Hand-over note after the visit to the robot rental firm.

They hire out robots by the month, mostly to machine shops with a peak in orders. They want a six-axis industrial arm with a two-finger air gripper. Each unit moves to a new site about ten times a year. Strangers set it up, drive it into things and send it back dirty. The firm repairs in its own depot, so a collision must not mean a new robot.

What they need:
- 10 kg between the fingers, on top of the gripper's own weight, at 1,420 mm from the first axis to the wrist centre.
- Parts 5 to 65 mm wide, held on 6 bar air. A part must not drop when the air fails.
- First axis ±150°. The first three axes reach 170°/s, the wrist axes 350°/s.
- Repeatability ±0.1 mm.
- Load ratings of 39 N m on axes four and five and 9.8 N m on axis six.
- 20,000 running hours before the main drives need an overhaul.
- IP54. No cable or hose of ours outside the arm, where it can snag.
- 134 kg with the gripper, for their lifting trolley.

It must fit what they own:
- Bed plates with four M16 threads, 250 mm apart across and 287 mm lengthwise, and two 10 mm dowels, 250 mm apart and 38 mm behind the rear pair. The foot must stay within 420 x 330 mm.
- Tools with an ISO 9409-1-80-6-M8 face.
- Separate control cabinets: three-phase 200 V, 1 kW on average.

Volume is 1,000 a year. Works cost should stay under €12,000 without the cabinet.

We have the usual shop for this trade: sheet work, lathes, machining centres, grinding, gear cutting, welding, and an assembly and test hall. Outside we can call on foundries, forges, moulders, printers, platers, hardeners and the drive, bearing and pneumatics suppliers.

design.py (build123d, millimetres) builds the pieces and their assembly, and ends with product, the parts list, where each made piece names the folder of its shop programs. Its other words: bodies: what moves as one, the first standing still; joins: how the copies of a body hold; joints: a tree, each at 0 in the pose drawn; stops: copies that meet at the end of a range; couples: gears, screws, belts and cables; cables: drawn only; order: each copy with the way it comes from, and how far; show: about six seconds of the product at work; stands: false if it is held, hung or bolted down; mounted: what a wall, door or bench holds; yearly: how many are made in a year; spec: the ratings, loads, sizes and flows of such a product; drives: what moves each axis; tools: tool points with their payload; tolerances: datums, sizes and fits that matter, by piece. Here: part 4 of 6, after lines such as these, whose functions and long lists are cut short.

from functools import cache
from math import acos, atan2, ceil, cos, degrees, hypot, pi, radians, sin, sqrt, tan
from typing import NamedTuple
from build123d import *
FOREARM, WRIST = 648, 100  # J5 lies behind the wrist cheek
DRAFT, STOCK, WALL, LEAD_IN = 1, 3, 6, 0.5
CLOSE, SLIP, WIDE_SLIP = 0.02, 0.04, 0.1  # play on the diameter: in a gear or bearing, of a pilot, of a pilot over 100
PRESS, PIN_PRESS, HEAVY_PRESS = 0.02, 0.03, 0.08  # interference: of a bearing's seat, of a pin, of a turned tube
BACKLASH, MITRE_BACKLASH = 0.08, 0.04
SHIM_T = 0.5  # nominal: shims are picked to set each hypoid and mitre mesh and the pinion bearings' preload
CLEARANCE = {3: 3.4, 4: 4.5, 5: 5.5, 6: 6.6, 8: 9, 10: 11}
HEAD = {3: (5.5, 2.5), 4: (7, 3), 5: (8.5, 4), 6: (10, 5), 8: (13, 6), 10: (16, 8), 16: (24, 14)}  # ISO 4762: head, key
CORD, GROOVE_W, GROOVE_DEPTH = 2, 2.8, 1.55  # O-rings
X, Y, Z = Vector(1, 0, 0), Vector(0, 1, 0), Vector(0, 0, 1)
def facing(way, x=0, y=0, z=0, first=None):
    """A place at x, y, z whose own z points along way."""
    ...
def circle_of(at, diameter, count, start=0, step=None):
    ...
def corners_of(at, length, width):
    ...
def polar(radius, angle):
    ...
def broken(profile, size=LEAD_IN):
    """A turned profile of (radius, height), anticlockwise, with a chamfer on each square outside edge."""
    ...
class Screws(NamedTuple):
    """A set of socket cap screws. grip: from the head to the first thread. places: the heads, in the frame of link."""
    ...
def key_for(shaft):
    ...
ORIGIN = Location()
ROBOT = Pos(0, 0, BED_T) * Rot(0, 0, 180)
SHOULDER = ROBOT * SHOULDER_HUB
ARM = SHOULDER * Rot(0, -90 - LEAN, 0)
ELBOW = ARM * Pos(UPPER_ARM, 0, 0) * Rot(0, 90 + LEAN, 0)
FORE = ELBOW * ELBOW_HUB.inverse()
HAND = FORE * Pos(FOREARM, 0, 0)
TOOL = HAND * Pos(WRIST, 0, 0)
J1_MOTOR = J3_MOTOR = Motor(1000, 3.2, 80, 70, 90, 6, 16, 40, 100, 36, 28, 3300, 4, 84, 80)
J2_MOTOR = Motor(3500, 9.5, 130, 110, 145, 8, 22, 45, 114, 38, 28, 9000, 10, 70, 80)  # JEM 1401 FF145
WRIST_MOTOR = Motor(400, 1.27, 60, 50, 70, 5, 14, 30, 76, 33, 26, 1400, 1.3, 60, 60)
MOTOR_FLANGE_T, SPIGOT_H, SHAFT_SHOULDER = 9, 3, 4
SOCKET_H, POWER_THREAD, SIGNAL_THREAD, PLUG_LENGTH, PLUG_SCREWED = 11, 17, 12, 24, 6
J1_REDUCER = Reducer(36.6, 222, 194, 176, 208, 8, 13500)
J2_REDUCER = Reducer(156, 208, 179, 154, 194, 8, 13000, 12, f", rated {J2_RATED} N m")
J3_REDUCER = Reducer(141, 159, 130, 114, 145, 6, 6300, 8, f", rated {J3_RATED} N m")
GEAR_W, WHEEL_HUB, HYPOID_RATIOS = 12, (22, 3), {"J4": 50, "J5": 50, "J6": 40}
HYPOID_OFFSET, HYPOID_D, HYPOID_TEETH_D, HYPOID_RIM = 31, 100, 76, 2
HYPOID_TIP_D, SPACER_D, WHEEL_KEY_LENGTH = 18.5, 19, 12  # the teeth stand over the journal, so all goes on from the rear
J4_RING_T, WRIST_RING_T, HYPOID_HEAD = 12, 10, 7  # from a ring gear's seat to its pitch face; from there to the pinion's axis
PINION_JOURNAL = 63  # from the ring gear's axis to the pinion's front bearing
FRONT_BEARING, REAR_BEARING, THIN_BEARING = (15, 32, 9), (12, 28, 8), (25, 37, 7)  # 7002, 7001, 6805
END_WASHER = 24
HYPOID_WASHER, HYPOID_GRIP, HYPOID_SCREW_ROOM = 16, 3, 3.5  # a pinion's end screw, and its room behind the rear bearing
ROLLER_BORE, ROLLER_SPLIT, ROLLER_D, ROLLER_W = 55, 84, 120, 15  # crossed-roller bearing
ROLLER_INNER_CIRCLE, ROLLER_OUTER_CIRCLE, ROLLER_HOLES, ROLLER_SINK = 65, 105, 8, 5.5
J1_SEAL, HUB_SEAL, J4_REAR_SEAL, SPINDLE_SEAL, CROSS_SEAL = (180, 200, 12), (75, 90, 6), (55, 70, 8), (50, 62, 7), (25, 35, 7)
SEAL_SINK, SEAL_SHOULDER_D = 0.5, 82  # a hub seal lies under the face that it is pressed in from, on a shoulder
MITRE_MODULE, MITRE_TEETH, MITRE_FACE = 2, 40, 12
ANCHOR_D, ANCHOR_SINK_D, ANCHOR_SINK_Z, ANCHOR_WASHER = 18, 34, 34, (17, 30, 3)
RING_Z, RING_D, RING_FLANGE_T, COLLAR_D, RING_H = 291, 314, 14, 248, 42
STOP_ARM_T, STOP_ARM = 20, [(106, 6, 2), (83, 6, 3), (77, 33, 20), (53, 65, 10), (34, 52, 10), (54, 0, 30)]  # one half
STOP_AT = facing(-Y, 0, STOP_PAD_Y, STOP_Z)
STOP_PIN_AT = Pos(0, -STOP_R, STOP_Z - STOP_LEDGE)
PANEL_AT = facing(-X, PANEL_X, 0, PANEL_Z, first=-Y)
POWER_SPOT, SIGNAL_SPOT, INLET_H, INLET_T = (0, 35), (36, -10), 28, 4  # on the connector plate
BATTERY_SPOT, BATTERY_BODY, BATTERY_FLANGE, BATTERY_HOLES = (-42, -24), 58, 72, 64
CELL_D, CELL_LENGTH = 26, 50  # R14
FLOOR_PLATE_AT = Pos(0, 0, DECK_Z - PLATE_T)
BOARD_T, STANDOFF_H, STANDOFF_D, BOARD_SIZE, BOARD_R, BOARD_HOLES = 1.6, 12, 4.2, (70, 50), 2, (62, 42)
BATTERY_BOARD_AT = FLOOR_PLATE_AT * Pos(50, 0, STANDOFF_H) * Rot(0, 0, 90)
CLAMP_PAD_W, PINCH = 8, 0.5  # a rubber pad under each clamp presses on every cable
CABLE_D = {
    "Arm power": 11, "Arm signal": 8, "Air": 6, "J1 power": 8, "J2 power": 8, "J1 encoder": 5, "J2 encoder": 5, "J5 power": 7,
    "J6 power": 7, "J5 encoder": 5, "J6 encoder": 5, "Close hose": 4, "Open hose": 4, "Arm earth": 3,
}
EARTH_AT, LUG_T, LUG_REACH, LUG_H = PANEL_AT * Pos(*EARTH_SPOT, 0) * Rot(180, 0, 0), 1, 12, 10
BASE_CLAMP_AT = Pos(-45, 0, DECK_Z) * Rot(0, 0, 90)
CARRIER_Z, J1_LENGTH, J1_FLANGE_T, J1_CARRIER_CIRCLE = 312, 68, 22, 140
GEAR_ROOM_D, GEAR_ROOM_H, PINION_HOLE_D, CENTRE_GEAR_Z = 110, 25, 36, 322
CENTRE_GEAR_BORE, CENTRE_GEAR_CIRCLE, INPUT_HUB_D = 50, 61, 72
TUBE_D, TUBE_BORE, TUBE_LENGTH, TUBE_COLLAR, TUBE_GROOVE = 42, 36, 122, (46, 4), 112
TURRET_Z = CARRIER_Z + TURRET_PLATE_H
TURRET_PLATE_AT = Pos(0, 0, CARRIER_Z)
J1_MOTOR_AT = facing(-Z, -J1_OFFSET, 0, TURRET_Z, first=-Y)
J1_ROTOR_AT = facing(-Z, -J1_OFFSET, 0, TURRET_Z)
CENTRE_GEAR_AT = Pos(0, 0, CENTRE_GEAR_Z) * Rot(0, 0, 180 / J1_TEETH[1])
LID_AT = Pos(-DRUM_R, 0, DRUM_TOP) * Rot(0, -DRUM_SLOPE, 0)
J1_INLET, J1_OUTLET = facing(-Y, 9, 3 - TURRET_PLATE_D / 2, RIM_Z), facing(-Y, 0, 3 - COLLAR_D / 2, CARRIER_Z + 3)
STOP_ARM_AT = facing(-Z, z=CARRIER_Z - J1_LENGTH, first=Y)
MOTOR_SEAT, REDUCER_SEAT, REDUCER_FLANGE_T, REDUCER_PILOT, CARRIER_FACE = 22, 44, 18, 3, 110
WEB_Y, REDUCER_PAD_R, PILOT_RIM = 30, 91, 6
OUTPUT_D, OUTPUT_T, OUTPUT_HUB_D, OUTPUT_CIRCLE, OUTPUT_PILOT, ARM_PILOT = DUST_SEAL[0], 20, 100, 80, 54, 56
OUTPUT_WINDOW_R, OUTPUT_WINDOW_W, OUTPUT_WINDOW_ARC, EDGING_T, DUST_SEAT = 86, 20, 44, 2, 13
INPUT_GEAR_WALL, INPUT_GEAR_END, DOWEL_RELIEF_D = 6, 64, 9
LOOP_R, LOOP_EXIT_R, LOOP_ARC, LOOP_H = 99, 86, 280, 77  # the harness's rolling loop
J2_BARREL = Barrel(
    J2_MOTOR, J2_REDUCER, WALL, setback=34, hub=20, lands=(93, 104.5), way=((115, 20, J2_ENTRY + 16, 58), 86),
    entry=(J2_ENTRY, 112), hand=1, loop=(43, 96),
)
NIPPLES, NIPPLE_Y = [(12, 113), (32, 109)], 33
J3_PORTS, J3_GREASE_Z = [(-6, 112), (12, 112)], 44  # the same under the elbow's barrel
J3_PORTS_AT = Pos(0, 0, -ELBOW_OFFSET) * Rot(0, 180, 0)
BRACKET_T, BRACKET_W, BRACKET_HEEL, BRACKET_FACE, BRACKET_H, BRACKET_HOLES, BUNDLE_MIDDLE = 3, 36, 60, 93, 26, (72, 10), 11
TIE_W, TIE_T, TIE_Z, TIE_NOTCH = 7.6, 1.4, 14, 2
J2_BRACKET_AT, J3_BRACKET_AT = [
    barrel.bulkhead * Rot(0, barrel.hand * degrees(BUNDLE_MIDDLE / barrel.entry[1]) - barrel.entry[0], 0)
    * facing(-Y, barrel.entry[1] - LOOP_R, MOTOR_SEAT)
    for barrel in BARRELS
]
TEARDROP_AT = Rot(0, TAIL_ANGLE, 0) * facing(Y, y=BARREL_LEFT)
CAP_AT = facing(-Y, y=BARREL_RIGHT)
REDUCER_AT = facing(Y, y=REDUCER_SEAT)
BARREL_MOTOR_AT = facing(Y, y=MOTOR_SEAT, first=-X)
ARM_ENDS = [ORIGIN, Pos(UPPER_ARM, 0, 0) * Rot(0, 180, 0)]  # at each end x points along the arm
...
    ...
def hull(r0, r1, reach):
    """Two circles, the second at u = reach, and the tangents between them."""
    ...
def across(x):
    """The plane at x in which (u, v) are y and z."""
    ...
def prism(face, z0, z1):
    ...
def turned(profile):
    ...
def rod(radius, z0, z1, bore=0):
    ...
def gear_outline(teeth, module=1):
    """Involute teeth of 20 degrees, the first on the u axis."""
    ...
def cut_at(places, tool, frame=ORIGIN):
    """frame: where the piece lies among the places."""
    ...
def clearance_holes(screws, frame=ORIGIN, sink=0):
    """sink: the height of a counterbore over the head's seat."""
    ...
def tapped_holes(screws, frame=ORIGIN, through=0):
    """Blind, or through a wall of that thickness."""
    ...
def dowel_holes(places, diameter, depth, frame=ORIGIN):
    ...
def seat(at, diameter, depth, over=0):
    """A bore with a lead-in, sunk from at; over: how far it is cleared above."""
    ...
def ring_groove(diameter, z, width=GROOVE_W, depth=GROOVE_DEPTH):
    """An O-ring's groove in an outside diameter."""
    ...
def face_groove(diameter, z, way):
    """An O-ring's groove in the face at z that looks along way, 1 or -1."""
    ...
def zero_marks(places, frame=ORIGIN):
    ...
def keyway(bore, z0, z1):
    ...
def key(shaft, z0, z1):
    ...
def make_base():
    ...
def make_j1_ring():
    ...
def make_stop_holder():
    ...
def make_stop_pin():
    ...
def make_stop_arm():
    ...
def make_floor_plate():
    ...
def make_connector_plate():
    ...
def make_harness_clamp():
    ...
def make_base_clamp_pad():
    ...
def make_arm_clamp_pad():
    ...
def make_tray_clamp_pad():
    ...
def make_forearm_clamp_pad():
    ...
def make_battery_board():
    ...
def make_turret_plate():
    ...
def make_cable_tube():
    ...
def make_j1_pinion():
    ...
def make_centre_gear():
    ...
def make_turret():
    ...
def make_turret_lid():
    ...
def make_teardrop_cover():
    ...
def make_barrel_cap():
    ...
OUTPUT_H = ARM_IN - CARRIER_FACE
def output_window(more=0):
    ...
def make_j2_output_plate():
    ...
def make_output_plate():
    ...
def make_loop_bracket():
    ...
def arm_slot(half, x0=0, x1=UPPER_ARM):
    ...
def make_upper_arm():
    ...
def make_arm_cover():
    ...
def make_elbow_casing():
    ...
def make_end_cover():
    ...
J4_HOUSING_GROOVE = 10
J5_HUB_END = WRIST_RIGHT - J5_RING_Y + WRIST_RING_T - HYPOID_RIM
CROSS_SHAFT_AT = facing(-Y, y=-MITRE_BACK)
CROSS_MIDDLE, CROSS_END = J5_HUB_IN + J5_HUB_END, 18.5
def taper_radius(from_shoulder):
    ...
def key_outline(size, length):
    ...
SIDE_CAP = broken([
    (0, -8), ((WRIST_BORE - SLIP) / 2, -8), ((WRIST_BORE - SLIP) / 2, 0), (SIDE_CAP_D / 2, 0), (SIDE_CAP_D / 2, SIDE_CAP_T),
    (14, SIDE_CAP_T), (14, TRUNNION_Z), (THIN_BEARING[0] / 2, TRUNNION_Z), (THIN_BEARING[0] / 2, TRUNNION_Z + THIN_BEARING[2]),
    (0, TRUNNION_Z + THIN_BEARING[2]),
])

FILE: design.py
def make_side_cap():
    with BuildPart() as cap:
        revolve(Plane.XZ * outline(SIDE_CAP), Axis.Z)
        ring_groove(WRIST_BORE, SPIGOT_GROOVE)
        clearance_holes(SIDE_CAP_SCREWS, SIDE_CAP_AT, sink=6)
        zero_marks([SIDE_CAP_MARK], SIDE_CAP_AT)
    return cap.part


SPINDLE_END, SPINDLE_PILOT, MITRE_FRONT = WRIST_BACK + MOUTH_PILOT + 1 - J6_SEAT, 10, 33
SPINDLE_GROOVE = ROLLER_W + SPINDLE_PILOT / 2
SPINDLE = broken([
    (SPINDLE_BORE / 2, SPINDLE_END), (SPINDLE_SEAL[0] / 2, SPINDLE_END), (SPINDLE_SEAL[0] / 2, MITRE_FRONT - J6_SEAT - 3),
    ((SPINDLE_SEAT_D + HEAVY_PRESS) / 2, MITRE_FRONT - J6_SEAT), ((SPINDLE_SEAT_D + HEAVY_PRESS) / 2, 0),
    ((ROLLER_BORE - CLOSE) / 2, 0), ((ROLLER_BORE - CLOSE) / 2, ROLLER_W + SPINDLE_PILOT - 0.1),
    (SPINDLE_BORE / 2, ROLLER_W + SPINDLE_PILOT - 0.1),
])


def make_spindle():
    with BuildPart() as spindle:
        revolve(Plane.XZ * outline(SPINDLE), Axis.Z)
        ring_groove(ROLLER_BORE, SPINDLE_GROOVE)
    return spindle.part


J6_FRONT = J6_SEAT + ROLLER_W
NOSE_LIP = J6_FRONT - NOSE_SEAM - NOSE_GAP
NOSE_RING = broken([
    (HUB_SEAL[1] / 2, 0), (ROLLER_D / 2, 0), (ROLLER_D / 2, -NOSE_LIP), (NOSE_R + 1, -NOSE_LIP),
    (NOSE_R + 1, NOSE_END - J6_FRONT - 3), (NOSE_R - 2, NOSE_END - J6_FRONT), (NOSE_RECESS_D / 2, NOSE_END - J6_FRONT),
    (NOSE_RECESS_D / 2, NOSE_RING_T), (SEAL_SHOULDER_D / 2, NOSE_RING_T), (SEAL_SHOULDER_D / 2, HUB_SEAL[2] + SEAL_SINK),
    (HUB_SEAL[1] / 2, HUB_SEAL[2] + SEAL_SINK),
])


def make_nose_ring():
    with BuildPart() as ring:
        revolve(Plane.XZ * outline(NOSE_RING), Axis.Z)
        clearance_holes(NOSE_SCREWS, J6_FRONT_AT, sink=NOSE_RING_T - 4)
        face_groove(NOSE_O_RING, NOSE_SEAM - J6_FRONT, -1)
        zero_marks([NOSE_MARK], J6_FRONT_AT)
    return ring.part


FLANGE_H = WRIST - J6_FRONT
TOOL_FLANGE = broken([
    (ROLLER_BORE / 2, 0), (HUB_SEAL[0] / 2, 0), (HUB_SEAL[0] / 2, FLANGE_H - FLANGE_T), (FLANGE_D / 2, FLANGE_H - FLANGE_T),
    (FLANGE_D / 2, FLANGE_H), (FLANGE_BORE / 2, FLANGE_H), (FLANGE_BORE / 2, SPINDLE_PILOT), (ROLLER_BORE / 2, SPINDLE_PILOT),
])


def make_tool_flange():
    from_face = Pos(-WRIST, 0, 0) * J6_FRONT_AT
    with BuildPart() as flange:
        revolve(Plane.XZ * outline(TOOL_FLANGE), Axis.Z)
        clearance_holes(FLANGE_SCREWS, J6_FRONT_AT, sink=7)
        tapped_holes(ADAPTER_SCREWS, from_face)
        dowel_holes([FLANGE_DOWEL_AT], FLANGE_DOWEL, 8, from_face)
        zero_marks([FLANGE_MARK], J6_FRONT_AT)
    return flange.part


# ---------------------------------------------------------------- gripper
ADAPTER_PILOT = 4


def adapter_outline():
    with BuildSketch() as sketch:
        Circle(ADAPTER_D / 2)
        RectangleRounded(2 * LUG_HALF, 2 * BODY_HALF_W, 5)
        fillet([v for v in sketch.vertices() if abs(hypot(v.X, v.Y) - ADAPTER_D / 2) < 0.01], 12)
    return sketch.face()


def make_adapter():
    with BuildPart() as adapter:
        revolve(Plane.XZ * outline([
            (0, -ADAPTER_PILOT), ((FLANGE_BORE - SLIP) / 2 - LEAD_IN, -ADAPTER_PILOT),
            ((FLANGE_BORE - SLIP) / 2, LEAD_IN - ADAPTER_PILOT), ((FLANGE_BORE - SLIP) / 2, 0), (ADAPTER_D / 2, 0),
            (ADAPTER_D / 2, LUG_X), (0, LUG_X),
        ]), Axis.Z)
        add(prism(adapter_outline(), LUG_X, ADAPTER_T))
        add([
            rod(ADAPTER_CUP_D / 2, ADAPTER_FLOOR, ADAPTER_T), rod(ADAPTER_BORE / 2, -ADAPTER_PILOT, ADAPTER_T),
        ], mode=Mode.SUBTRACT)
        clearance_holes(ADAPTER_SCREWS, ADAPTER_AT)
        clearance_holes(BODY_SCREWS, ADAPTER_AT)
        cut_at([FLANGE_DOWEL_AT], rod(FLANGE_DOWEL / 2, 0, ADAPTER_FLOOR), ADAPTER_AT)
    return adapter.part


BACK_PLATE_AT = ADAPTER_AT * Pos(0, 0, ADAPTER_T)
HOSE_WINDOW = (-10, 10, -35, -3)


def make_back_plate():
    with BuildPart() as plate:
        with BuildSketch():
            RectangleRounded(2 * BODY_HALF, 2 * BODY_HALF_W, 4)
            Circle(ADAPTER_D / 2)
            add(rectangle(*HOSE_WINDOW, 8), mode=Mode.SUBTRACT)
        extrude(amount=BACK_PLATE_T)
        clearance_holes(BODY_SCREWS, BACK_PLATE_AT)
        cut_at([facing(X, BODY_REAR, GRIP_PINION_Y)], rod(AXLE_D / 2 + 0.1, -BACK_PLATE_T, 0), BACK_PLATE_AT)
    return plate.part


def body_outline(inside=False):
    w, h = BODY_HALF_W - inside * BODY_WALL, BODY_HALF - inside * BODY_END
    return rectangle(-w, w, -h, h, 5.5 if inside else 4)


def rod_slot():
    """Open to the rear, so that both cylinders drop in with their check valve."""
    return Pos(0, CYLINDER_Y, 0) * arm_slot(ROD_D / 2 + 0.5, BODY_REAR - 6, ROD_X)


def make_gripper_body():
    with BuildPart() as body:
        extrude(across(BODY_REAR) * body_outline(), BODY_FRONT - BODY_REAR, dir=X)
        extrude(across(BODY_REAR) * body_outline(inside=True), BODY_FRONT - BODY_REAR - BODY_FLOOR, dir=X, mode=Mode.SUBTRACT)
        cut_at([jaw * Pos(ROD_X, y, BODY_HALF) for jaw, y in zip(JAWS, RACKS_Y)], rod(RACK_D / 2, -BODY_END - 6, 0))
        for at, rack_y in zip(JAWS, RACKS_Y):
            seat(at * Pos(ROD_X, rack_y, BODY_HALF), RACK_SEAL[1], RACK_SEAL[2])
        add(prism(rod_slot(), -BODY_HALF, BODY_HALF) - prism(disc(BODY_HALF), -CYLINDER_TOP, CYLINDER_TOP), mode=Mode.SUBTRACT)
        cut_at([facing(X, BODY_FRONT, GRIP_PINION_Y)], rod((AXLE_D - PIN_PRESS) / 2, -BODY_FLOOR, 0))
        clearance_holes(CYLINDER_SCREWS)
        tapped_holes(BODY_SCREWS)
        tapped_holes(RAIL_SCREWS._replace(places=RAIL_SCREWS.places[2:-2]), through=BODY_FLOOR)
        tapped_holes(RAIL_SCREWS._replace(places=RAIL_SCREWS.places[:2] + RAIL_SCREWS.places[-2:]))
    return body.part


GRIP_PINION_HALF, GRIP_TEETH_HALF, GRIP_HUB_D = (BODY_FRONT - BODY_FLOOR - BODY_REAR) / 2 - 0.2, 7, 12
GRIP_PINION_AT = facing(X, BODY_REAR + 0.2 + GRIP_PINION_HALF, GRIP_PINION_Y)
GRIP_PINION = [
    (AXLE_D / 2 + 0.025, -GRIP_PINION_HALF), (GRIP_HUB_D / 2, -GRIP_PINION_HALF), (GRIP_HUB_D / 2, -GRIP_TEETH_HALF),
    (GRIP_TEETH / 2 + 1, -GRIP_TEETH_HALF), (GRIP_TEETH / 2 + 1, GRIP_TEETH_HALF), (GRIP_HUB_D / 2, GRIP_TEETH_HALF),
    (GRIP_HUB_D / 2, GRIP_PINION_HALF), (AXLE_D / 2 + 0.025, GRIP_PINION_HALF),
]


def make_gripper_pinion():
    with BuildPart() as pinion:
        extrude(gear_outline(GRIP_TEETH), GRIP_TEETH_HALF, both=True)
        add(rod(GRIP_HUB_D / 2, -GRIP_PINION_HALF, GRIP_PINION_HALF))
        add(rod(GRIP_PINION[0][0], -GRIP_PINION_HALF, GRIP_PINION_HALF), mode=Mode.SUBTRACT)
    return pinion.part


RACK = broken([
    (0, JAW_END - RACK_LENGTH), ((RACK_D - 0.06) / 2, JAW_END - RACK_LENGTH), ((RACK_D - 0.06) / 2, JAW_END), (0, JAW_END),
])
RACK_FIRST_GAP = -3 * pi


def make_rack():
    """Along z, its teeth toward -y; a gap lies at z = 0."""
    wide = lambda depth: (pi + BACKLASH) / 4 - depth * tan(radians(20))
    gap = outline([
        (-RACK_PITCH_LINE + 1.25, -wide(1.25)), (-RACK_PITCH_LINE + 1.25, wide(1.25)), (-RACK_PITCH_LINE - 1.5, wide(-1.5)),
        (-RACK_PITCH_LINE - 1.5, -wide(-1.5)),
    ])
    with BuildPart() as rack:
        revolve(Plane.XZ * outline(RACK), Axis.Z)
        cut_at([Pos(0, 0, RACK_FIRST_GAP + k * pi) for k in range(RACK_GAPS)], Solid.extrude(across(-RACK_D) * gap, X * 2 * RACK_D))
        tapped_holes(RACK_SCREWS[0], Pos(ROD_X, RACKS_Y[0], 0))
    return rack.part


def slider_outline():
    return rectangle(-SLIDER_W / 2, SLIDER_W / 2, SLIDER_IN, JAW_END)


def make_jaw_slider():
    with BuildPart() as slider:
        extrude(across(SLIDER_X) * slider_outline(), SLIDER_T, dir=X)
        clearance_holes(CARRIAGE_SCREWS[0], sink=4)
        clearance_holes(FINGER_SCREWS[0])
        tapped_holes(END_PLATE_SCREWS[0])
    return slider.part


END_PLATE_AT = Pos(0, 0, JAW_END)


def make_jaw_end_plate():
    """Drilled for either jaw."""
    with BuildPart() as plate:
        extrude(outline(END_PLATE, 4), END_PLATE_T, dir=Z)
        for screws in (END_PLATE_SCREWS[0], *RACK_SCREWS, *ROD_SCREWS):
            clearance_holes(screws, END_PLATE_AT)
    return plate.part


FINGER_AT = facing(-Y, FINGER_X, FINGER_T / 2)


def make_finger():
    with BuildPart() as finger:
        with BuildSketch():
            add(outline(FINGER))
            add([outline(window) for window in FINGER_WINDOWS], mode=Mode.SUBTRACT)
        extrude(amount=FINGER_T)
        tapped_holes(FINGER_SCREWS[0], FINGER_AT, through=FINGER_ROOT + 1)
    return finger.part


def make_finger_pad():
    with BuildPart() as pad:
        with BuildSketch():
            RectangleRounded(PAD_LENGTH, FINGER_T, PAD_R)
        extrude(amount=PAD_T)
    return pad.part


# ---------------------------------------------------------------- bought parts
def hexagon(flats):
    return outline([polar(flats / sqrt(3), 60 * k) for k in range(6)])


def octagon(width, diagonal):
    a, b = width / 2, diagonal / sqrt(2) - width / 2
    return outline([(a, -b), (a, b), (b, a), (-b, a), (-a, b), (-a, -b), (-b, -a), (b, -a)])


@cache
def make_screw(d, length):
    """ISO 4762."""
    head, flats = HEAD[d]
    tip = min(0.12 * d, 0.6)
    with BuildPart() as screw:
        revolve(Plane.XZ * outline([
            (0, -length), (d / 2 - tip, -length), (d / 2, tip - length), (d / 2, 0), (head / 2, 0), (head / 2, 0.9 * d),
            (head / 2 - 0.09 * d, d), (0, d),
        ]), Axis.Z)
        add(prism(hexagon(flats), 0.45 * d, d), mode=Mode.SUBTRACT)
    return screw.part


def make_end_screw(screws, washer=END_WASHER):
    """A countersunk screw that lies flush in its captive washer. The washer bears on a hub, just off the shaft's end."""
    with BuildPart() as screw:
        add([rod(washer / 2, SHIM_T - screws.grip, 0), rod(screws.d / 2, -screws.length, 0)])
        add(prism(hexagon(HEAD[screws.d][1] - 1), -0.4 * screws.d, 0), mode=Mode.SUBTRACT)
    return screw.part


def make_sleeve(bore, outside, length):
    """A washer, spacer or wear sleeve."""
    with BuildPart() as sleeve:
        add(rod(outside / 2, 0, length, bore / 2))
    return sleeve.part


def make_dowel(d, length):
    with BuildPart() as dowel:
        revolve(Plane.XZ * outline(broken([(0, 0), (d / 2, 0), (d / 2, length), (0, length)], 0.6)), Axis.Z)
    return dowel.part


def make_o_ring(bore, cord):
    with BuildPart() as ring:
        Torus((bore + cord) / 2, cord / 2)
    return ring.part


def make_lip_seal(shaft, outside, width):
    r, big = shaft / 2, outside / 2
    with BuildPart() as seal:
        revolve(Plane.XZ * outline([
            (r + 0.6, 0), (big, 0), (big, width), (big - 1.6, width), (big - 1.6, 1.8), (r + 2.4, 1.8), (r + 2.4, width - 1),
            (r + 0.6, width - 1), (r - 0.3, width - 2.5), (r + 0.6, width - 4),
        ]), Axis.Z)
    return seal.part


def make_ball_bearing(bore, outside, width, inner):
    split = (bore + 0.32 * (outside - bore)) / 2
    with BuildPart() as ring:
        add(rod(split, 0, width, bore / 2) if inner else rod(outside / 2, 0, width, split + 0.25))
    return ring.part


def make_roller_inner():
    r = ROLLER_SPLIT / 2
    with BuildPart() as ring:
        revolve(Plane.XZ * outline([
            (ROLLER_BORE / 2, 0), (r, 0), (r, ROLLER_W / 2 - 3), (r + 3, ROLLER_W / 2), (r, ROLLER_W / 2 + 3), (r, ROLLER_W),
            (ROLLER_BORE / 2, ROLLER_W),
        ]), Axis.Z)
        clearance_holes(J4_INNER_SCREWS, J4_AT)
    return ring.part


def make_roller_outer():
    """Counterbored from z = 0."""
    r = ROLLER_SPLIT / 2 + 0.06
    with BuildPart() as ring:
        revolve(Plane.XZ * outline([
            (r, 0), (ROLLER_D / 2, 0), (ROLLER_D / 2, ROLLER_W), (r, ROLLER_W), (r, ROLLER_W / 2 + 3), (r + 3, ROLLER_W / 2),
            (r, ROLLER_W / 2 - 3),
        ]), Axis.Z)
        clearance_holes(J4_OUTER_SCREWS, J4_AT, sink=ROLLER_SINK)
    return ring.part


def motor_section(motor):
    return octagon(motor.flange, motor.bolt_circle - HEAD[motor.screw][0] - 3)


def power_socket(motor):
    return facing(X, motor.flange / 2 + SOCKET_H, 0, -motor.socket)


def signal_socket(motor):
    return facing(X, motor.tail / 2 + SOCKET_H, 0, -motor.stator - motor.brake - motor.encoder / 2)


def motor_ring(motor):
    return motor.spigot + 5

def make_motor_stator(motor):
    with BuildPart() as stator:
        extrude(octagon(motor.flange, motor.bolt_circle + 2 * motor.screw + 1), MOTOR_FLANGE_T, dir=-Z)
        extrude(motor_section(motor), motor.stator, dir=-Z)
        add(rod((motor.spigot - SLIP) / 2, 0, SPIGOT_H))
        add(power_socket(motor) * turned([
            (0, -SOCKET_H - 1), (11.5, -SOCKET_H - 1), (11.5, -PLUG_SCREWED - 1), (POWER_THREAD / 2, -PLUG_SCREWED - 1),
            (POWER_THREAD / 2, 0), (0, 0),
        ]))
        add([
            rod(motor.flange / 4 + 0.5, 10 - motor.stator, -14), rod(motor.shaft / 2 + 2.55, -motor.stator, SPIGOT_H),
        ], mode=Mode.SUBTRACT)
        cut_at(circle_of(ORIGIN, motor.bolt_circle, 4, 45), rod(CLEARANCE[motor.screw] / 2, -MOTOR_FLANGE_T, 0))
        face_groove(motor_ring(motor), 0, 1)
    return stator.part


def make_motor_brake(motor):
    with BuildPart() as brake:
        add(prism(motor_section(motor), -motor.stator - motor.brake, -motor.stator))
        add([
            rod(0.36 * motor.flange + 0.5, -motor.stator - 12.3, -motor.stator - 7.7),
            rod(motor.shaft / 2 + 3, -motor.stator - motor.brake, -motor.stator),
        ], mode=Mode.SUBTRACT)
    return brake.part


def make_motor_encoder(motor):
    top, r = -motor.stator - motor.brake, motor.tail / 2 - 3
    with BuildPart() as encoder:
        revolve(Plane.XZ * outline([
            (0, top - motor.encoder), (r - 1, top - motor.encoder, 4), (r, top), (5, top), (5, top - 14), (0, top - 14),
        ]), Axis.Z)
        add(signal_socket(motor) * turned([
            (0, -SOCKET_H - 7), (8, -SOCKET_H - 7), (8, -PLUG_SCREWED - 1), (SIGNAL_THREAD / 2, -PLUG_SCREWED - 1),
            (SIGNAL_THREAD / 2, 0), (0, 0),
        ]))
    return encoder.part


def make_motor_rotor(motor):
    r, neck, drum, brake = motor.shaft / 2, motor.shaft / 2 + 2.5, motor.flange / 4, 0.36 * motor.flange
    tail = -motor.stator - motor.brake
    with BuildPart() as rotor:
        revolve(Plane.XZ * outline([
            (0, tail - 12), (4.5, tail - 12), (4.5, tail + 1), (neck, tail + 1), (neck, -motor.stator - 12),
            (brake, -motor.stator - 12), (brake, -motor.stator - 8), (neck, -motor.stator - 8), (neck, 10.1 - motor.stator),
            (drum, 10.1 - motor.stator), (drum, -14.1), (neck, -14.1), (neck, SHAFT_SHOULDER), (r, SHAFT_SHOULDER),
            (r, motor.shaft_length - LEAD_IN), (r - LEAD_IN, motor.shaft_length), (2.5, motor.shaft_length),
            (2.5, motor.shaft_length - 15), (0, motor.shaft_length - 15),
        ]), Axis.Z)
        key(motor.shaft, SHAFT_SHOULDER + 3, motor.shaft_length - 2)
    return rotor.part


def make_plug(thread):
    with BuildPart() as plug:
        revolve(Plane.XZ * outline([
            (thread / 2, 0), (thread / 2 + 2, 0), (thread / 2 + 2, 10), (thread / 2, 11), (thread / 2 - 1.5, PLUG_LENGTH),
            (0, PLUG_LENGTH), (0, PLUG_SCREWED), (thread / 2, PLUG_SCREWED),
        ]), Axis.Z)
    return plug.part


def carrier_height(barrel):
    return CARRIER_FACE - barrel.hub - REDUCER_SEAT + barrel.setback


def make_reducer_case(barrel, screws):
    reducer, top = barrel.reducer, carrier_height(barrel) - 4
    r, pilot = reducer.carrier / 2 + 0.05, (reducer.carrier + PILOT_RIM - WIDE_SLIP) / 2
    with BuildPart() as case:
        revolve(Plane.XZ * outline([
            (r, -REDUCER_PILOT), (pilot, -REDUCER_PILOT), (pilot, 0), (reducer.flange / 2, 0),
            (reducer.flange / 2, REDUCER_FLANGE_T), (reducer.body / 2, REDUCER_FLANGE_T), (reducer.body / 2, top),
            (r, top), (r, 44), (r - 8, 38), (r - 8, 20), (r, 14),
        ]), Axis.Z)
        clearance_holes(screws.case, barrel.bulkhead * REDUCER_AT)
        face_groove(reducer.carrier + 13, 0, -1)
    return case.part


def make_reducer_carrier(barrel, screws):
    r, bore = barrel.reducer.carrier / 2, barrel.motor.shaft / 2 + INPUT_GEAR_WALL + 0.6
    top, at = carrier_height(barrel), barrel.bulkhead * REDUCER_AT
    with BuildPart() as carrier:
        revolve(Plane.XZ * outline([
            (bore, -2), (r, -2), (r, 13.95), (r - 8, 19.95), (r - 8, 38.05), (r, 44.05), (r, top),
            (OUTPUT_PILOT / 2, top), (OUTPUT_PILOT / 2, top - 5), (0, top - 5), (0, 52), (bore, 52),
        ]), Axis.Z)
        cut_at(screws.places, rod(5, -screws.length - 3, -screws.grip), at)
        face_groove(OUTPUT_PILOT + 8, top, 1)
        dowel_holes([barrel.carrier * CARRIER_DOWEL], 6, 8, at)
    return carrier.part


def make_reducer_input(motor):
    """The reducer's input gear, bored for the motor's shaft. The gears and discs that it drives are left out."""
    r = motor.shaft / 2 + INPUT_GEAR_WALL
    with BuildPart() as gear:
        add(rod(r, SHAFT_SHOULDER, motor.shaft_length + 3))
        add(prism(gear_outline(round(2 * r / 1.5) - 2, 1.5), motor.shaft_length + 3, INPUT_GEAR_END))
        add([
            rod((motor.shaft + CLOSE) / 2, 0, motor.shaft_length + 0.5), rod(CLEARANCE[5] / 2, 0, INPUT_GEAR_END),
        ], mode=Mode.SUBTRACT)
        keyway(motor.shaft, 0, motor.shaft_length)
    return gear.part


J1_FLANGE_Z, J1_CASE_GROOVE, J1_CARRIER_RING = RING_Z - CARRIER_Z, -12, 168


def make_j1_case():
    r, body, flange = J1_REDUCER.carrier / 2 + 0.05, (J1_REDUCER.body - WIDE_SLIP) / 2, (J1_REDUCER.flange - WIDE_SLIP) / 2
    with BuildPart() as case:
        revolve(Plane.XZ * outline([
            (r, 2 - J1_LENGTH), (body, 2 - J1_LENGTH), (body, J1_FLANGE_Z - J1_FLANGE_T), (flange, J1_FLANGE_Z - J1_FLANGE_T),
            (flange, J1_FLANGE_Z), (body, J1_FLANGE_Z), (body, -2), (r, -2), (r, -16), (r - 8, -22), (r - 8, -44), (r, -50),
        ]), Axis.Z)
        clearance_holes(J1_CASE_SCREWS, TURRET_PLATE_AT)
        ring_groove(J1_REDUCER.body, J1_CASE_GROOVE)
    return case.part


def make_j1_carrier():
    r, hub, spigot = J1_REDUCER.carrier / 2, INPUT_HUB_D / 2 + 0.05, (GEAR_ROOM_D - SLIP) / 2
    with BuildPart() as carrier:
        revolve(Plane.XZ * outline([
            (TUBE_D / 2, -J1_LENGTH), (r, -J1_LENGTH), (r, -50.05), (r - 8, -44.05), (r - 8, -21.95), (r, -15.95), (r, 0),
            (spigot, 0), (spigot, 3), (hub, 3), (hub, -21.9), (hub + 6, -21.9), (hub + 6, -30.1), (hub, -30.1), (hub, -49),
            (TUBE_D / 2, -49),
        ]), Axis.Z)
        clearance_holes(J1_CARRIER_SCREWS, TURRET_PLATE_AT, sink=13)
        cut_at(STOP_ARM_SCREWS.places, rod(5, -STOP_ARM_SCREWS.length - 3, -STOP_ARM_T), TURRET_PLATE_AT)
        face_groove(J1_CARRIER_RING, 0, 1)
    return carrier.part


def make_j1_input():
    r, top, spigot = INPUT_HUB_D / 2, CENTRE_GEAR_Z - CARRIER_Z, (CENTRE_GEAR_BORE - CLOSE) / 2
    with BuildPart() as hub:
        revolve(Plane.XZ * outline([
            (TUBE_D / 2 + 1, -48), (r, -48), (r, -30), (r + 6, -30), (r + 6, -22), (r, -22), (r, top), (spigot, top),
            (spigot, top + 6), (TUBE_D / 2 + 1, top + 6),
        ]), Axis.Z)
        cut_at(CENTRE_GEAR_SCREWS.places, rod(2.5, -CENTRE_GEAR_SCREWS.length - 3, 0), TURRET_PLATE_AT)
    return hub.part


def hypoid_band(thickness):
    r, inner = HYPOID_D / 2, HYPOID_TEETH_D / 2
    return [(r, SHIM_T), (r, thickness - 0.8), (r - 1, thickness), (inner, thickness), (inner, thickness - HYPOID_RIM)]


def make_bolted_ring(thickness, screws, at):
    with BuildPart() as ring:
        revolve(Plane.XZ * outline([
            *hypoid_band(thickness), (ROLLER_BORE / 2, thickness - HYPOID_RIM), (ROLLER_BORE / 2, SHIM_T),
        ]), Axis.Z)
        clearance_holes(screws, at, sink=6)
    return ring.part


def make_keyed_ring():
    web, hub = WRIST_RING_T - HYPOID_RIM, KEYED_HUB_D / 2
    end = WRIST_RIGHT - J5_HUB_END - J6_RING_Y - SHIM_T
    with BuildPart() as ring:
        revolve(Plane.XZ * outline([
            *hypoid_band(WRIST_RING_T), (hub, web, 2), (hub, end - 1), (hub - 1, end), (taper_radius(SHIM_T), end),
            (taper_radius(SHIM_T + CROSS_END), end - CROSS_END), (13, end - CROSS_END), (13, SHIM_T),
        ]), Axis.Z)
        keyway(CROSS_SHAFT_D, 0, end)
    return ring.part


def make_shim(bore, outside):
    with BuildPart() as shim:
        add(rod(outside / 2 - 0.05, 0, SHIM_T, bore / 2 + 0.05))
    return shim.part


WHEEL_KEY, SPACER_AT = key_for(FRONT_BEARING[0]), PINION_JOURNAL + FRONT_BEARING[2]


def wheel_key_at(wheel_at):
    return facing(X, FRONT_BEARING[0] / 2, 0, wheel_at + 1 + WHEEL_KEY_LENGTH / 2, first=Z)


def hypoid_tail(wheel_at):
    """A hypoid pinion ends just inside its rear bearing, so that the end washer bears on the inner ring."""
    return wheel_at + GEAR_W + WHEEL_HUB[1] + REAR_BEARING[2] - SHIM_T


def make_hypoid_pinion(wheel_at):
    """z counts from the ring gear's axis."""
    head, tip, front, rear = HYPOID_HEAD - 0.3, HYPOID_TIP_D / 2, FRONT_BEARING[0] / 2, REAR_BEARING[0] / 2
    shank, end, tail = front - CLOSE / 2, wheel_at + GEAR_W + WHEEL_HUB[1], hypoid_tail(wheel_at)
    with BuildPart() as pinion:
        revolve(Plane.XZ * outline([
            (0, 20), (head - 1, 20), (head, 22), (head, 44), (tip, 48), (tip, PINION_JOURNAL), (front, PINION_JOURNAL),
            (front, SPACER_AT), (shank, SPACER_AT + 1), (shank, end - 0.3), (rear, end - 0.3), (rear, tail), (0, tail),
        ]), Axis.Z)
        cut_at([Pos(0, 0, tail + HYPOID_GRIP)], rod(HYPOID_SCREWS.d / 2, -HYPOID_SCREWS.length - 3, 0))
        cut_at([wheel_key_at(wheel_at)], prism(key_outline(WHEEL_KEY, WHEEL_KEY_LENGTH), WHEEL_KEY.proud - WHEEL_KEY.width, 1))
    return pinion.part


def make_spacer(wheel_at):
    return make_sleeve(FRONT_BEARING[0] + WIDE_SLIP, SPACER_D, wheel_at - SPACER_AT)


def mitre_teeth(start):
    """Straight bevel teeth that point at the origin; the gear lies toward +z."""
    m, pitch = MITRE_MODULE, MITRE_MODULE * MITRE_TEETH / 2
    cone = pitch * sqrt(2)
    base = cone * cos(radians(20))
    involute = lambda r: tan(acos(min(base / r, 1))) - acos(min(base / r, 1))
    half = lambda h: (cone + h) * ((pi * m - MITRE_BACKLASH) / 4 / cone + involute(cone) - involute(cone + h))

    def section(scale):
        at = lambda h, way: Vector(pitch + h / sqrt(2), way * half(h), pitch - h / sqrt(2)) * scale
        left, right = [[at(h, way) for h in (-1.45 * m, 0, m)] for way in (-1, 1)]
        return Wire([
            Edge.make_three_point_arc(*left), Edge.make_line(left[2], right[2]), Edge.make_three_point_arc(*right[::-1]),
            Edge.make_line(right[0], left[0]),
        ])

    tooth = Solid.make_loft([section(1 - (MITRE_FACE - 0.2) / cone), section(0.995)], ruled=True)
    return [Rot(0, 0, (k + start) * 360 / MITRE_TEETH) * tooth for k in range(MITRE_TEETH)]


def mitre_root():
    """The root cone from its toe to its heel."""
    pitch, down = MITRE_MODULE * MITRE_TEETH / 2, 1.25 * MITRE_MODULE / sqrt(2)
    toe = 1 - MITRE_FACE / pitch / sqrt(2)
    return [((pitch - down) * toe, (pitch + down) * toe), (pitch - down, pitch + down)]


def make_mitre_driver():
    toe, heel = mitre_root()
    back, hub = MITRE_BACK - SHIM_T, KEYED_HUB_D / 2
    front = back - CROSS_END
    with BuildPart() as gear:
        revolve(Plane.XZ * outline([
            (taper_radius(SHIM_T + CROSS_END), front), (toe[0] - front + toe[1], front), toe, heel, (heel[0] - 5, heel[1] + 5),
            (hub, heel[1] + 5), (hub, back), (taper_radius(SHIM_T), back),
        ]), Axis.Z)
        add(mitre_teeth(0.5))
        keyway(CROSS_SHAFT_D, front - 1, MITRE_BACK)
    return gear.part


def make_mitre_wheel():
    toe, heel = mitre_root()
    with BuildPart() as gear:
        revolve(Plane.XZ * outline([
            (SPINDLE_SEAT_D / 2, toe[1] + 1), (toe[0] - 1, toe[1] + 1), toe, heel, (HUB_SEAL[0] / 2, heel[1] + 0.8),
            (HUB_SEAL[0] / 2, J6_SEAT), (SPINDLE_SEAT_D / 2, J6_SEAT),
        ]), Axis.Z)
        add(mitre_teeth(0))
        cut_at(FLANGE_SCREWS.places, rod(2.5, -FLANGE_SCREWS.length - 3, 0), ADAPTER_AT)
    return gear.part


def make_shaft_key(size, length):
    with BuildPart() as part:
        add(prism(key_outline(size, length), size.proud - size.width, size.proud))
    return part.part


def make_threaded_fitting(thread, length, flats, head, tip=0, tip_length=0, bore=0):
    """A sight glass, plug, nipple or air fitting: thread down, hexagon up."""
    with BuildPart() as fitting:
        add([rod(thread / 2, -length, 0), prism(hexagon(flats), 0, head)])
        if tip:
            revolve(Plane.XZ * outline([
                (0, head), (tip / 2, head), (tip / 2, head + tip_length, 1.5), (0, head + tip_length),
            ]), Axis.Z)
        if bore:
            add(rod(bore / 2, head + tip_length - 2, head + tip_length), mode=Mode.SUBTRACT)
    return fitting.part


INLET_DEPTH = 14


def make_inlet(size):
    (w, h), (u, v) = [d / 2 for d in size.flange], [d / 2 for d in size.body]
    step = (2 * u - 16) / len(size.modules)
    with BuildPart() as inlet:
        add([prism(rectangle(-w, w, -h, h, 4), 0, INLET_T), prism(rectangle(-u, u, -v, v, 3), -INLET_DEPTH, INLET_H)])
        # keyed by one corner
        add(prism(outline([(3 - u, -14), (u - 3, -14), (u - 3, 8), (u - 9, 14), (3 - u, 14)]), 10, INLET_H), mode=Mode.SUBTRACT)
        for k, (d, columns, rows) in enumerate(size.modules):
            with Locations((8 - u + (k + 0.5) * step, 0, 16)), GridLocations(step / columns, 22 / rows, columns, rows):
                Cylinder(d / 2, 12)
        cut_at(corners_of(ORIGIN, *size.holes), rod(CLEARANCE[4] / 2, 0, INLET_T))
    return inlet.part


CELLS_AT = corners_of(Pos(0, 0, 1 - CELL_LENGTH), CELL_D + 1, CELL_D + 1)


def square(width, radius):
    return rectangle(-width / 2, width / 2, -width / 2, width / 2, radius)


def make_battery_case():
    with BuildPart() as case:
        add([prism(square(BATTERY_FLANGE, 4), 0, 3), prism(square(BATTERY_BODY, 12), -CELL_LENGTH - 2, 0)])
        cut_at(CELLS_AT, rod(CELL_D / 2 + 0.2, 0, CELL_LENGTH + 2))
        clearance_holes(BATTERY_SCREWS, BATTERY_AT)
    return case.part


def make_battery_cap():
    with BuildPart() as cap:
        add([prism(square(BATTERY_FLANGE, 4), 3, 6), *[at * rod(5, CELL_LENGTH, CELL_LENGTH + 2) for at in CELLS_AT]])
        clearance_holes(BATTERY_SCREWS, BATTERY_AT)
    return cap.part


def make_cell():
    with BuildPart() as cell:
        add([rod(CELL_D / 2, 0, CELL_LENGTH - 1.5), rod(3, 0, CELL_LENGTH)])
    return cell.part


def make_earth_lug():
    with BuildPart() as lug:
        add([prism(hull(6, 3, LUG_REACH), 0, LUG_T), Pos(LUG_REACH, 0, 0) * rod(2.8, 0, LUG_H)])
        add(rod(3.2, 0, LUG_T), mode=Mode.SUBTRACT)
    return lug.part


def make_earth_nut():
    """ISO 4032 M6."""
    with BuildPart() as nut:
        extrude(hexagon(10), 5.2, dir=Z)
        add(rod(3, 0, 5.2), mode=Mode.SUBTRACT)
    return nut.part


def make_standoff():
    with BuildPart() as standoff:
        add(rod(STANDOFF_D / 2, 0, STANDOFF_H, 1.5))
    return standoff.part


JUNCTION_PORTS = {
    "Arm power": (0, 22, 11), "J3 power": (-19, 11, 7), "J4 power": (-19, 27, 7), "J5 power": (19, 27, 7), "J6 power": (19, 11, 7),
    "Arm earth": (0, 8, 3),
}
VALVE_PORTS = {"Air": (0, 12, 6), "Close": (-4.5, 25, 4), "Open": (4.5, 25, 4)}
PORT_LENGTH = 8


def make_ported_block(size, holes, ports):
    """A plug junction or a valve, with two feet, and its ports toward +x."""
    length, width, height = size
    with BuildPart() as block:
        add([
            prism(rectangle(-length / 2, length / 2, -width / 2, width / 2, 2), 0, height),
            prism(rectangle(-holes / 2 - 5, holes / 2 + 5, -6, 6, 2), 0, 4),
        ])
        add([
            facing(X, length / 2, y, z) * rod(d / 2 + (2 if d > 4 else 1.8), 0, PORT_LENGTH if abs(y) > 5 else 1)
            for y, z, d in ports.values()
        ])
        cut_at([Pos(i * holes / 2, 0, 0) for i in (-1, 1)], rod(CLEARANCE[4] / 2, 0, 4))
    return block.part


J1_LANES = {"Arm power": (0, 0), **{
    name: polar(11.5, 60 * k) for k, name in enumerate(("J2 encoder", "Arm signal", "Air", "J1 encoder", "J1 power", "J2 power"))
}}


def make_j1_grommet():
    """Grips the harness at the top of the cable tube. It is split to take the cables, and drawn closed."""
    with BuildPart() as grommet:
        add([rod(TUBE_BORE / 2 + 0.1, -12, 0), rod(TUBE_COLLAR[0] / 2 - 1, 0, 3)])
        add([Pos(*spot, 0) * rod(CABLE_D[name] / 2, -12, 3) for name, spot in J1_LANES.items()], mode=Mode.SUBTRACT)
    return grommet.part


def make_hose_bush():
    """Grips and seals both hoses through motor plate and gearbox, and eases them into the fork."""
    r, length = HOSE_HOLE_D / 2 + 0.1, SLOT_X - MOTOR_FACE
    ribs = [point for z in (MOTOR_PLATE_T / 2, length - 10) for point in ((r, z - 3), (r + 1, z - 1), (r + 1, z + 1), (r, z + 3))]
    with BuildPart() as grommet:
        revolve(Plane.XZ * outline([
            (0, -3), (r + 3, -3), (r + 3, 0), (r, 0), *ribs, (r, length - 3), (r - 5, length + 6), (0, length + 6),
        ]), Axis.Z)
        cut_at([Pos(y, 0, 0) for y in HOSE_LANES.values()], rod(HOSE_D / 2, -3, length + 6))
    return grommet.part


def make_adapter_grommet():
    """Closes the adapter's bore round both hoses. It is split to take them."""
    r, end = ADAPTER_BORE / 2, -ADAPTER_PILOT - ADAPTER_FLOOR
    with BuildPart() as grommet:
        add([rod(r + 0.1, end, 0), rod(r + 3, 0, 2)])
        cut_at([Pos(0, way * COIL_R, 0) for way in (1, -1)], rod(HOSE_D / 2, end, 2))
    return grommet.part


def make_window_edging():
    under = OUTPUT_H - OUTPUT_T
    with BuildPart() as edging:
        add([prism(output_window(0.1), under, OUTPUT_H), prism(output_window(1.5), under - EDGING_T, under)])
        add(prism(output_window(-EDGING_T), 0, OUTPUT_H), mode=Mode.SUBTRACT)
    return edging.part


def make_cable_tie():
    """Round the bracket's leg and the cables on it; its lock is left out."""
    back, front, half = BRACKET_FACE - BRACKET_T, LOOP_R + CABLE_D["Arm power"] / 2, BRACKET_W / 2 - TIE_NOTCH
    loop = lambda t: outline([
        (back - t, -half - t), (front + t, -half - t, 4 + t), (front + t, half + t, 4 + t), (back - t, half + t),
    ])
    with BuildPart() as tie:
        add(prism(loop(TIE_T), TIE_Z, TIE_Z + TIE_W))
        add(prism(loop(0), TIE_Z, TIE_Z + TIE_W), mode=Mode.SUBTRACT)
    return tie.part


CYLINDER_PORTS = {"Close": (0, 7), "Open": (0, -7)}
HOSE_D, STEM, CHECK_VALVE, CHECK_BRANCH = CABLE_D["Open hose"], 6, (16, 28, 30), 15


def make_cylinder_barrel():
    with BuildPart() as barrel:
        add(prism(square(CYLINDER_W, 2), -CYLINDER_LENGTH, 0))
        add([Pos(*spot, -CYLINDER_LENGTH) * rod(4, -PORT_LENGTH, 0) for spot in CYLINDER_PORTS.values()])
        cut_at([Pos(*spot, -CYLINDER_LENGTH - PORT_LENGTH) for spot in CYLINDER_PORTS.values()], rod(HOSE_D / 2, 0, STEM))
        add([rod(PISTON_D / 2, -20 - STROKE, -10), rod(ROD_D / 2 + 0.03, -10, 0)], mode=Mode.SUBTRACT)
        cut_at(corners_of(ORIGIN, CYLINDER_HOLES, CYLINDER_HOLES), rod(2, -10, 0))
    return barrel.part


def make_check_valve():
    """Its stems plug into the cylinders' facing ports. Each line stays shut until the other has pressure."""
    run = CYLINDER_TOP - CYLINDER_LENGTH - PORT_LENGTH
    with BuildPart() as block:
        Box(*CHECK_VALVE)
        with Locations(*CYLINDER_PORTS.values()):
            add([rod(HOSE_D / 2, -run - STEM, run + STEM), facing(-X) * rod(4, 0, CHECK_BRANCH)])
    return block.part


def make_cylinder_rod():
    top = JAW_END - CYLINDER_TOP
    with BuildPart() as piston:
        add([rod(PISTON_D / 2 - 0.03, -20, -10), rod(ROD_D / 2, -10, top)])
        add(rod(ROD_SCREWS[0].d / 2, top - 13, top), mode=Mode.SUBTRACT)
    return piston.part


def rail_section(play=0):
    w, h = RAIL_W / 2 + play, RAIL_H + play
    return outline([(0, -w), (5.5, -w), (7, 1.5 - w), (8.5, -w), (h, -w), (h, w), (8.5, w), (7, w - 1.5), (5.5, w), (0, w)])


def make_rail():
    with BuildPart() as rail:
        extrude(rail_section(), BODY_HALF, both=True)
        clearance_holes(RAIL_SCREWS, Pos(BODY_FRONT, RAILS_Y[0], 0), sink=6)
    return rail.part


def make_carriage():
    with BuildPart() as carriage:
        extrude(rectangle(4, CARRIAGE_H, -CARRIAGE_W / 2, CARRIAGE_W / 2), CARRIAGE_LENGTH / 2, both=True)
        extrude(rail_section(0.03), CARRIAGE_LENGTH / 2, both=True, mode=Mode.SUBTRACT)
        cut_at(CARRIAGE_SCREWS[0].places[:4], rod(1.5, -CARRIAGE_SCREWS[0].length - 1.5, 0), CARRIAGES_AT[0])
    return carriage.part


# ---------------------------------------------------------------- where the drives and their fittings lie
MOTORS = {
    "J1": (J1_MOTOR, ROBOT * J1_MOTOR_AT), "J2": (J2_MOTOR, SHOULDER * J2_BARREL.bulkhead * BARREL_MOTOR_AT),
    "J3": (J3_MOTOR, ELBOW * BARREL_MOTOR_AT), "J4": (WRIST_MOTOR, FORE * J4_MOTOR_AT),
    "J5": (WRIST_MOTOR, HAND * WRIST_MOTORS_AT[0]), "J6": (WRIST_MOTOR, HAND * WRIST_MOTORS_AT[1]),
}
ROTORS = {"J1": ROBOT * J1_ROTOR_AT, **{axis: MOTORS[axis][1] * Rot(0, 0, 180) for axis in ("J2", "J3", "J4", "J5", "J6")}}
PINIONS = {"J4": FORE * J4_PINION_AT, "J5": HAND * WRIST_PINIONS_AT[0], "J6": HAND * WRIST_PINIONS_AT[1]}
WHEELS_AT = {"J4": J4_WHEEL_AT, "J5": WRIST_WHEEL_AT, "J6": WRIST_WHEEL_AT}
POWER_PLUGS = {axis: at * power_socket(motor) * Pos(0, 0, -PLUG_SCREWED) for axis, (motor, at) in MOTORS.items()}
SIGNAL_PLUGS = {axis: at * signal_socket(motor) * Pos(0, 0, -PLUG_SCREWED) for axis, (motor, at) in MOTORS.items()}
ROLLERS_AT = [FORE * J4_AT, HAND * facing(Y, y=J5_RING_Y), HAND * J6_FRONT_AT * Rot(0, 0, 15) * Rot(180, 0, 0)]
ROLLER_CASES_AT = [*ROLLERS_AT[:2], HAND * J6_FRONT_AT * Rot(180, 0, 0)]
THIN_BEARINGS_AT = [HAND * CROSS_SHAFT_AT, HAND * CROSS_SHAFT_AT * Pos(0, 0, CROSS_MIDDLE - THIN_BEARING[2])]
HUB_SEALS_AT = [
    FORE * facing(-X, CASING_FRONT), HAND * facing(-Y, y=J5_SEAT_Y + SEAL_SINK + HUB_SEAL[2]),
    HAND * facing(-X, J6_FRONT + SEAL_SINK + HUB_SEAL[2]),
]
PINION_SCREWS = Screws("Pinion screw", 5, 16, 4, ORIGIN, [
    ROTORS[axis] * Pos(0, 0, MOTORS[axis][0].shaft_length + 4) for axis in ("J1", "J4", "J5", "J6")
])
# Each clamps both inner rings, the spacer and the wheel to a hypoid pinion's shoulder, as its thrust reverses
HYPOID_SCREWS = Screws("Hypoid screw", 5, 12, HYPOID_GRIP, ORIGIN, [
    at * Pos(0, 0, hypoid_tail(WHEELS_AT[axis]) + HYPOID_GRIP) for axis, at in PINIONS.items()
])
DRAW_BOLTS = [
    Screws(
        f"{axis} draw bolt", 5, length, INPUT_GEAR_END - MOTORS[axis][0].shaft_length, ORIGIN,
        [ROTORS[axis] * Pos(0, 0, INPUT_GEAR_END)],
    )
    for axis, length in (("J2", 30), ("J3", 35))
]
SQUEEZE = CORD - GROOVE_DEPTH


def face_ring(diameter, *faces):
    """An O-ring's bore, cord and places, in the grooves of faces whose z points out of the groove."""
    return diameter - CORD, CORD, [at * Pos(0, 0, SQUEEZE - CORD / 2) for at in faces]


def shaft_ring(diameter, *grooves):
    return round(diameter - 2 * GROOVE_DEPTH, 1), CORD, list(grooves)


O_RINGS = {
    "J1 motor O-ring": face_ring(motor_ring(J1_MOTOR), MOTORS["J1"][1]),
    "J2 motor O-ring": face_ring(motor_ring(J2_MOTOR), MOTORS["J2"][1]),
    "J3 motor O-ring": face_ring(motor_ring(J3_MOTOR), MOTORS["J3"][1]),
    "Wrist motor O-ring": face_ring(motor_ring(WRIST_MOTOR), *[MOTORS[axis][1] for axis in PINIONS]),
    "J1 case O-ring": shaft_ring(J1_REDUCER.body, ROBOT * Pos(0, 0, CARRIER_Z + J1_CASE_GROOVE)),
    "J1 carrier O-ring": face_ring(J1_CARRIER_RING, ROBOT * TURRET_PLATE_AT),
    "Tube O-ring": shaft_ring(TUBE_D, ROBOT * Pos(0, 0, TURRET_Z - TUBE_GROOVE)),
    "J2 case O-ring": face_ring(J2_REDUCER.carrier + 13, SHOULDER * J2_BARREL.bulkhead * REDUCER_AT * Rot(180, 0, 0)),
    "J3 case O-ring": face_ring(J3_REDUCER.carrier + 13, ELBOW * REDUCER_AT * Rot(180, 0, 0)),
    "Carrier O-ring": face_ring(OUTPUT_PILOT + 8, *[at * OUTPUT_AT for at in CARRIERS_AT]),
    "J4 housing O-ring": shaft_ring(J4_HOUSING_PILOT, FORE * J4_AT * Pos(0, 0, J4_HOUSING_GROOVE)),
    "J4 sleeve O-ring": face_ring(J4_SLEEVE_D + CORD, FORE * J4_SLEEVE_AT),
    "Gear cover O-ring": shaft_ring(CHAMBER_D, HAND * GEAR_COVER_AT * Pos(0, 0, SPIGOT_GROOVE)),
    "Side cap O-ring": shaft_ring(WRIST_BORE, HAND * SIDE_CAP_AT * Pos(0, 0, SPIGOT_GROOVE)),
    "Nose O-ring": face_ring(NOSE_O_RING, HAND * facing(-X, NOSE_SEAM)),
    "Spindle O-ring": shaft_ring(ROLLER_BORE, HAND * J6_AT * Pos(0, 0, SPINDLE_GROOVE)),
}

# Class 12.9, set with thread locker, which also seals those that pass through the wall of an oil bath
CAP_SCREWS = [
    FRONT_ANCHORS, REAR_ANCHORS, FLOOR_SCREWS, PANEL_SCREWS, INLET_SCREWS, BATTERY_SCREWS, EARTH_SCREWS, BATTERY_BOARD_SCREWS,
    BASE_CLAMP_SCREWS, RING_SCREWS, J1_CASE_SCREWS, J1_CARRIER_SCREWS, CENTRE_GEAR_SCREWS, TURRET_SCREWS, STOP_HOLDER_SCREWS,
    STOP_ARM_SCREWS, J1_MOTOR_SCREWS, LID_SCREWS, *J2_SCREWS, *J3_SCREWS, *OUTPUT_SCREWS, *ARM_BOLTS, *DRAW_BOLTS, ARM_COVER_SCREWS,
    ARM_CLAMP_SCREWS, ARM_EARTH_SCREWS, J4_HOUSING_SCREWS, J4_OUTER_SCREWS, J4_INNER_SCREWS, ROOT_SCREWS,
    J4_PLATE_SCREWS, J4_LID_SCREWS, J4_MOTOR_SCREWS, TRAY_SCREWS, JUNCTION_SCREWS, VALVE_SCREWS, ELBOW_BOARD_SCREWS,
    TRAY_CLAMP_SCREWS, END_COVER_SCREWS, CASING_POST_SCREWS, COVER_POST_SCREWS, COVER_SCREWS,
    FOREARM_CLAMP_SCREWS, GEARBOX_SCREWS, MOTOR_PLATE_SCREWS, WRIST_MOTOR_SCREWS, CHEEK_SCREWS, J5_OUTER_SCREWS, J5_INNER_SCREWS,
    GEAR_COVER_SCREWS, SIDE_CAP_SCREWS, MOUTH_SCREWS, NOSE_SCREWS, FLANGE_SCREWS, ADAPTER_SCREWS,
    BODY_SCREWS, RAIL_SCREWS, CYLINDER_SCREWS, *CARRIAGE_SCREWS, *FINGER_SCREWS, *END_PLATE_SCREWS, *RACK_SCREWS, *ROD_SCREWS,
]


def copies(piece, *places):
    return [at * piece for at in places]


def fitted(screws, piece=None):
    return copies(piece or make_screw(screws.d, screws.length), *[screws.link * p for p in screws.places])


def o_rings(name):
    bore, cord, places = O_RINGS[name]
    return copies(make_o_ring(bore, cord), *places)


def dowels(d, depth, link, places):
    return copies(make_dowel(d, 2 * depth), *[link * p * Pos(0, 0, -depth) for p in places])


def on_motors(make, *axes):
    return copies(make(MOTORS[axes[0]][0]), *[(ROTORS[axis] if make is make_motor_rotor else MOTORS[axis][1]) for axis in axes])


if __name__ == "__main__":
    on_shaft = Pos(0, 0, SHAFT_SHOULDER)
    hubs, ends, jaws = [SHOULDER, ELBOW], [ARM * end for end in ARM_ENDS], [TOOL * jaw for jaw in JAWS]
    front_bearings = [at * Pos(0, 0, PINION_JOURNAL) for at in PINIONS.values()]
    rear_bearings = [at * Pos(0, 0, WHEELS_AT[axis] + GEAR_W + WHEEL_HUB[1]) for axis, at in PINIONS.items()]
    boards = [ROBOT * p for p in BATTERY_BOARD_SCREWS.places] + [FORE * p for p in ELBOW_BOARD_SCREWS.places]
    oil_plugs = (
        [FORE * J3_PORTS_AT * Pos(x, NIPPLE_Y, z) for x, z in J3_PORTS] + [FORE * p for p in J4_OIL_PLUGS]
        + [HAND * p for p in WRIST_OIL_PLUGS] + [FORE * J4_DRAIN, ROBOT * J1_INLET, ROBOT * J1_OUTLET]
        + [HAND * p for p in MITRE_PORTS]
    )
    anchor_seats = [ROBOT * p * Pos(0, 0, -ANCHOR_WASHER[2]) for p in FRONT_ANCHORS.places + REAR_ANCHORS.places]
    brackets, spacers = [SHOULDER * J2_BRACKET_AT, ELBOW * J3_BRACKET_AT], [at * Pos(0, 0, SPACER_AT) for at in PINIONS.values()]
    small_shims = (
        [at * Pos(0, 0, REAR_BEARING[2]) for at in rear_bearings]
        + [HAND * CROSS_SHAFT_AT * Pos(0, 0, z) for z in (-SHIM_T, CROSS_MIDDLE)]
    )
    in_clamp = Pos(0, CLAMP_PAD_W / 2, 0) * Rot(90, 0, 0)
    arm_pads = [ARM * at * Rot(0, 0, turn) * in_clamp for at, turn in zip(ARM_CLAMPS_AT, (0, 180))]
    assembly = Compound(children=[
        ROBOT * make_base(),  # Base-1
        ROBOT * Pos(0, 0, RING_Z) * make_j1_ring(),  # J1 ring-1
        ROBOT * STOP_AT * make_stop_holder(),  # Stop holder-1
        ROBOT * STOP_PIN_AT * make_stop_pin(),  # Stop pin-1
        ROBOT * STOP_ARM_AT * make_stop_arm(),  # Stop arm-1
        ROBOT * FLOOR_PLATE_AT * make_floor_plate(),  # Floor plate-1
        ROBOT * PANEL_AT * make_connector_plate(),  # Connector plate-1
        ROBOT * BATTERY_BOARD_AT * make_battery_board(),  # Battery board-1
        *copies(make_harness_clamp(), ROBOT * BASE_CLAMP_AT, *[ARM * at for at in ARM_CLAMPS_AT], FORE * TRAY_CLAMP_AT, FORE * FOREARM_CLAMP_AT),  # Harness clamp
        ROBOT * BASE_CLAMP_AT * in_clamp * make_base_clamp_pad(),  # Base clamp pad-1
        *copies(make_arm_clamp_pad(), *arm_pads),  # Arm clamp pad
        FORE * TRAY_CLAMP_AT * in_clamp * make_tray_clamp_pad(),  # Tray clamp pad-1
        FORE * FOREARM_CLAMP_AT * in_clamp * make_forearm_clamp_pad(),  # Forearm clamp pad-1
        ROBOT * TURRET_PLATE_AT * make_turret_plate(),  # Turret plate-1
        ROBOT * Pos(0, 0, TURRET_Z) * make_cable_tube(),  # Cable tube-1
        ROBOT * CENTRE_GEAR_AT * make_centre_gear(),  # Centre gear-1
        ROTORS["J1"] * on_shaft * make_j1_pinion(),  # J1 pinion-1
        ROBOT * make_turret(),  # Turret-1
        ROBOT * LID_AT * make_turret_lid(),  # Turret lid-1
        *copies(make_teardrop_cover(), *[hub * TEARDROP_AT for hub in hubs]),  # Teardrop cover
        *copies(make_barrel_cap(), *[hub * CAP_AT for hub in hubs]),  # Barrel cap
        ends[0] * OUTPUT_AT * make_j2_output_plate(),  # J2 output plate-1
        ends[1] * OUTPUT_AT * make_output_plate(),  # Output plate-1
        *copies(make_loop_bracket(), *brackets),  # Loop bracket
        ARM * make_upper_arm(),  # Upper arm-1
        ARM * ARM_COVER_AT * make_arm_cover(),  # Arm cover-1
        FORE * make_elbow_casing(),  # Elbow casing-1
        FORE * END_COVER_AT * make_end_cover(),  # End cover-1
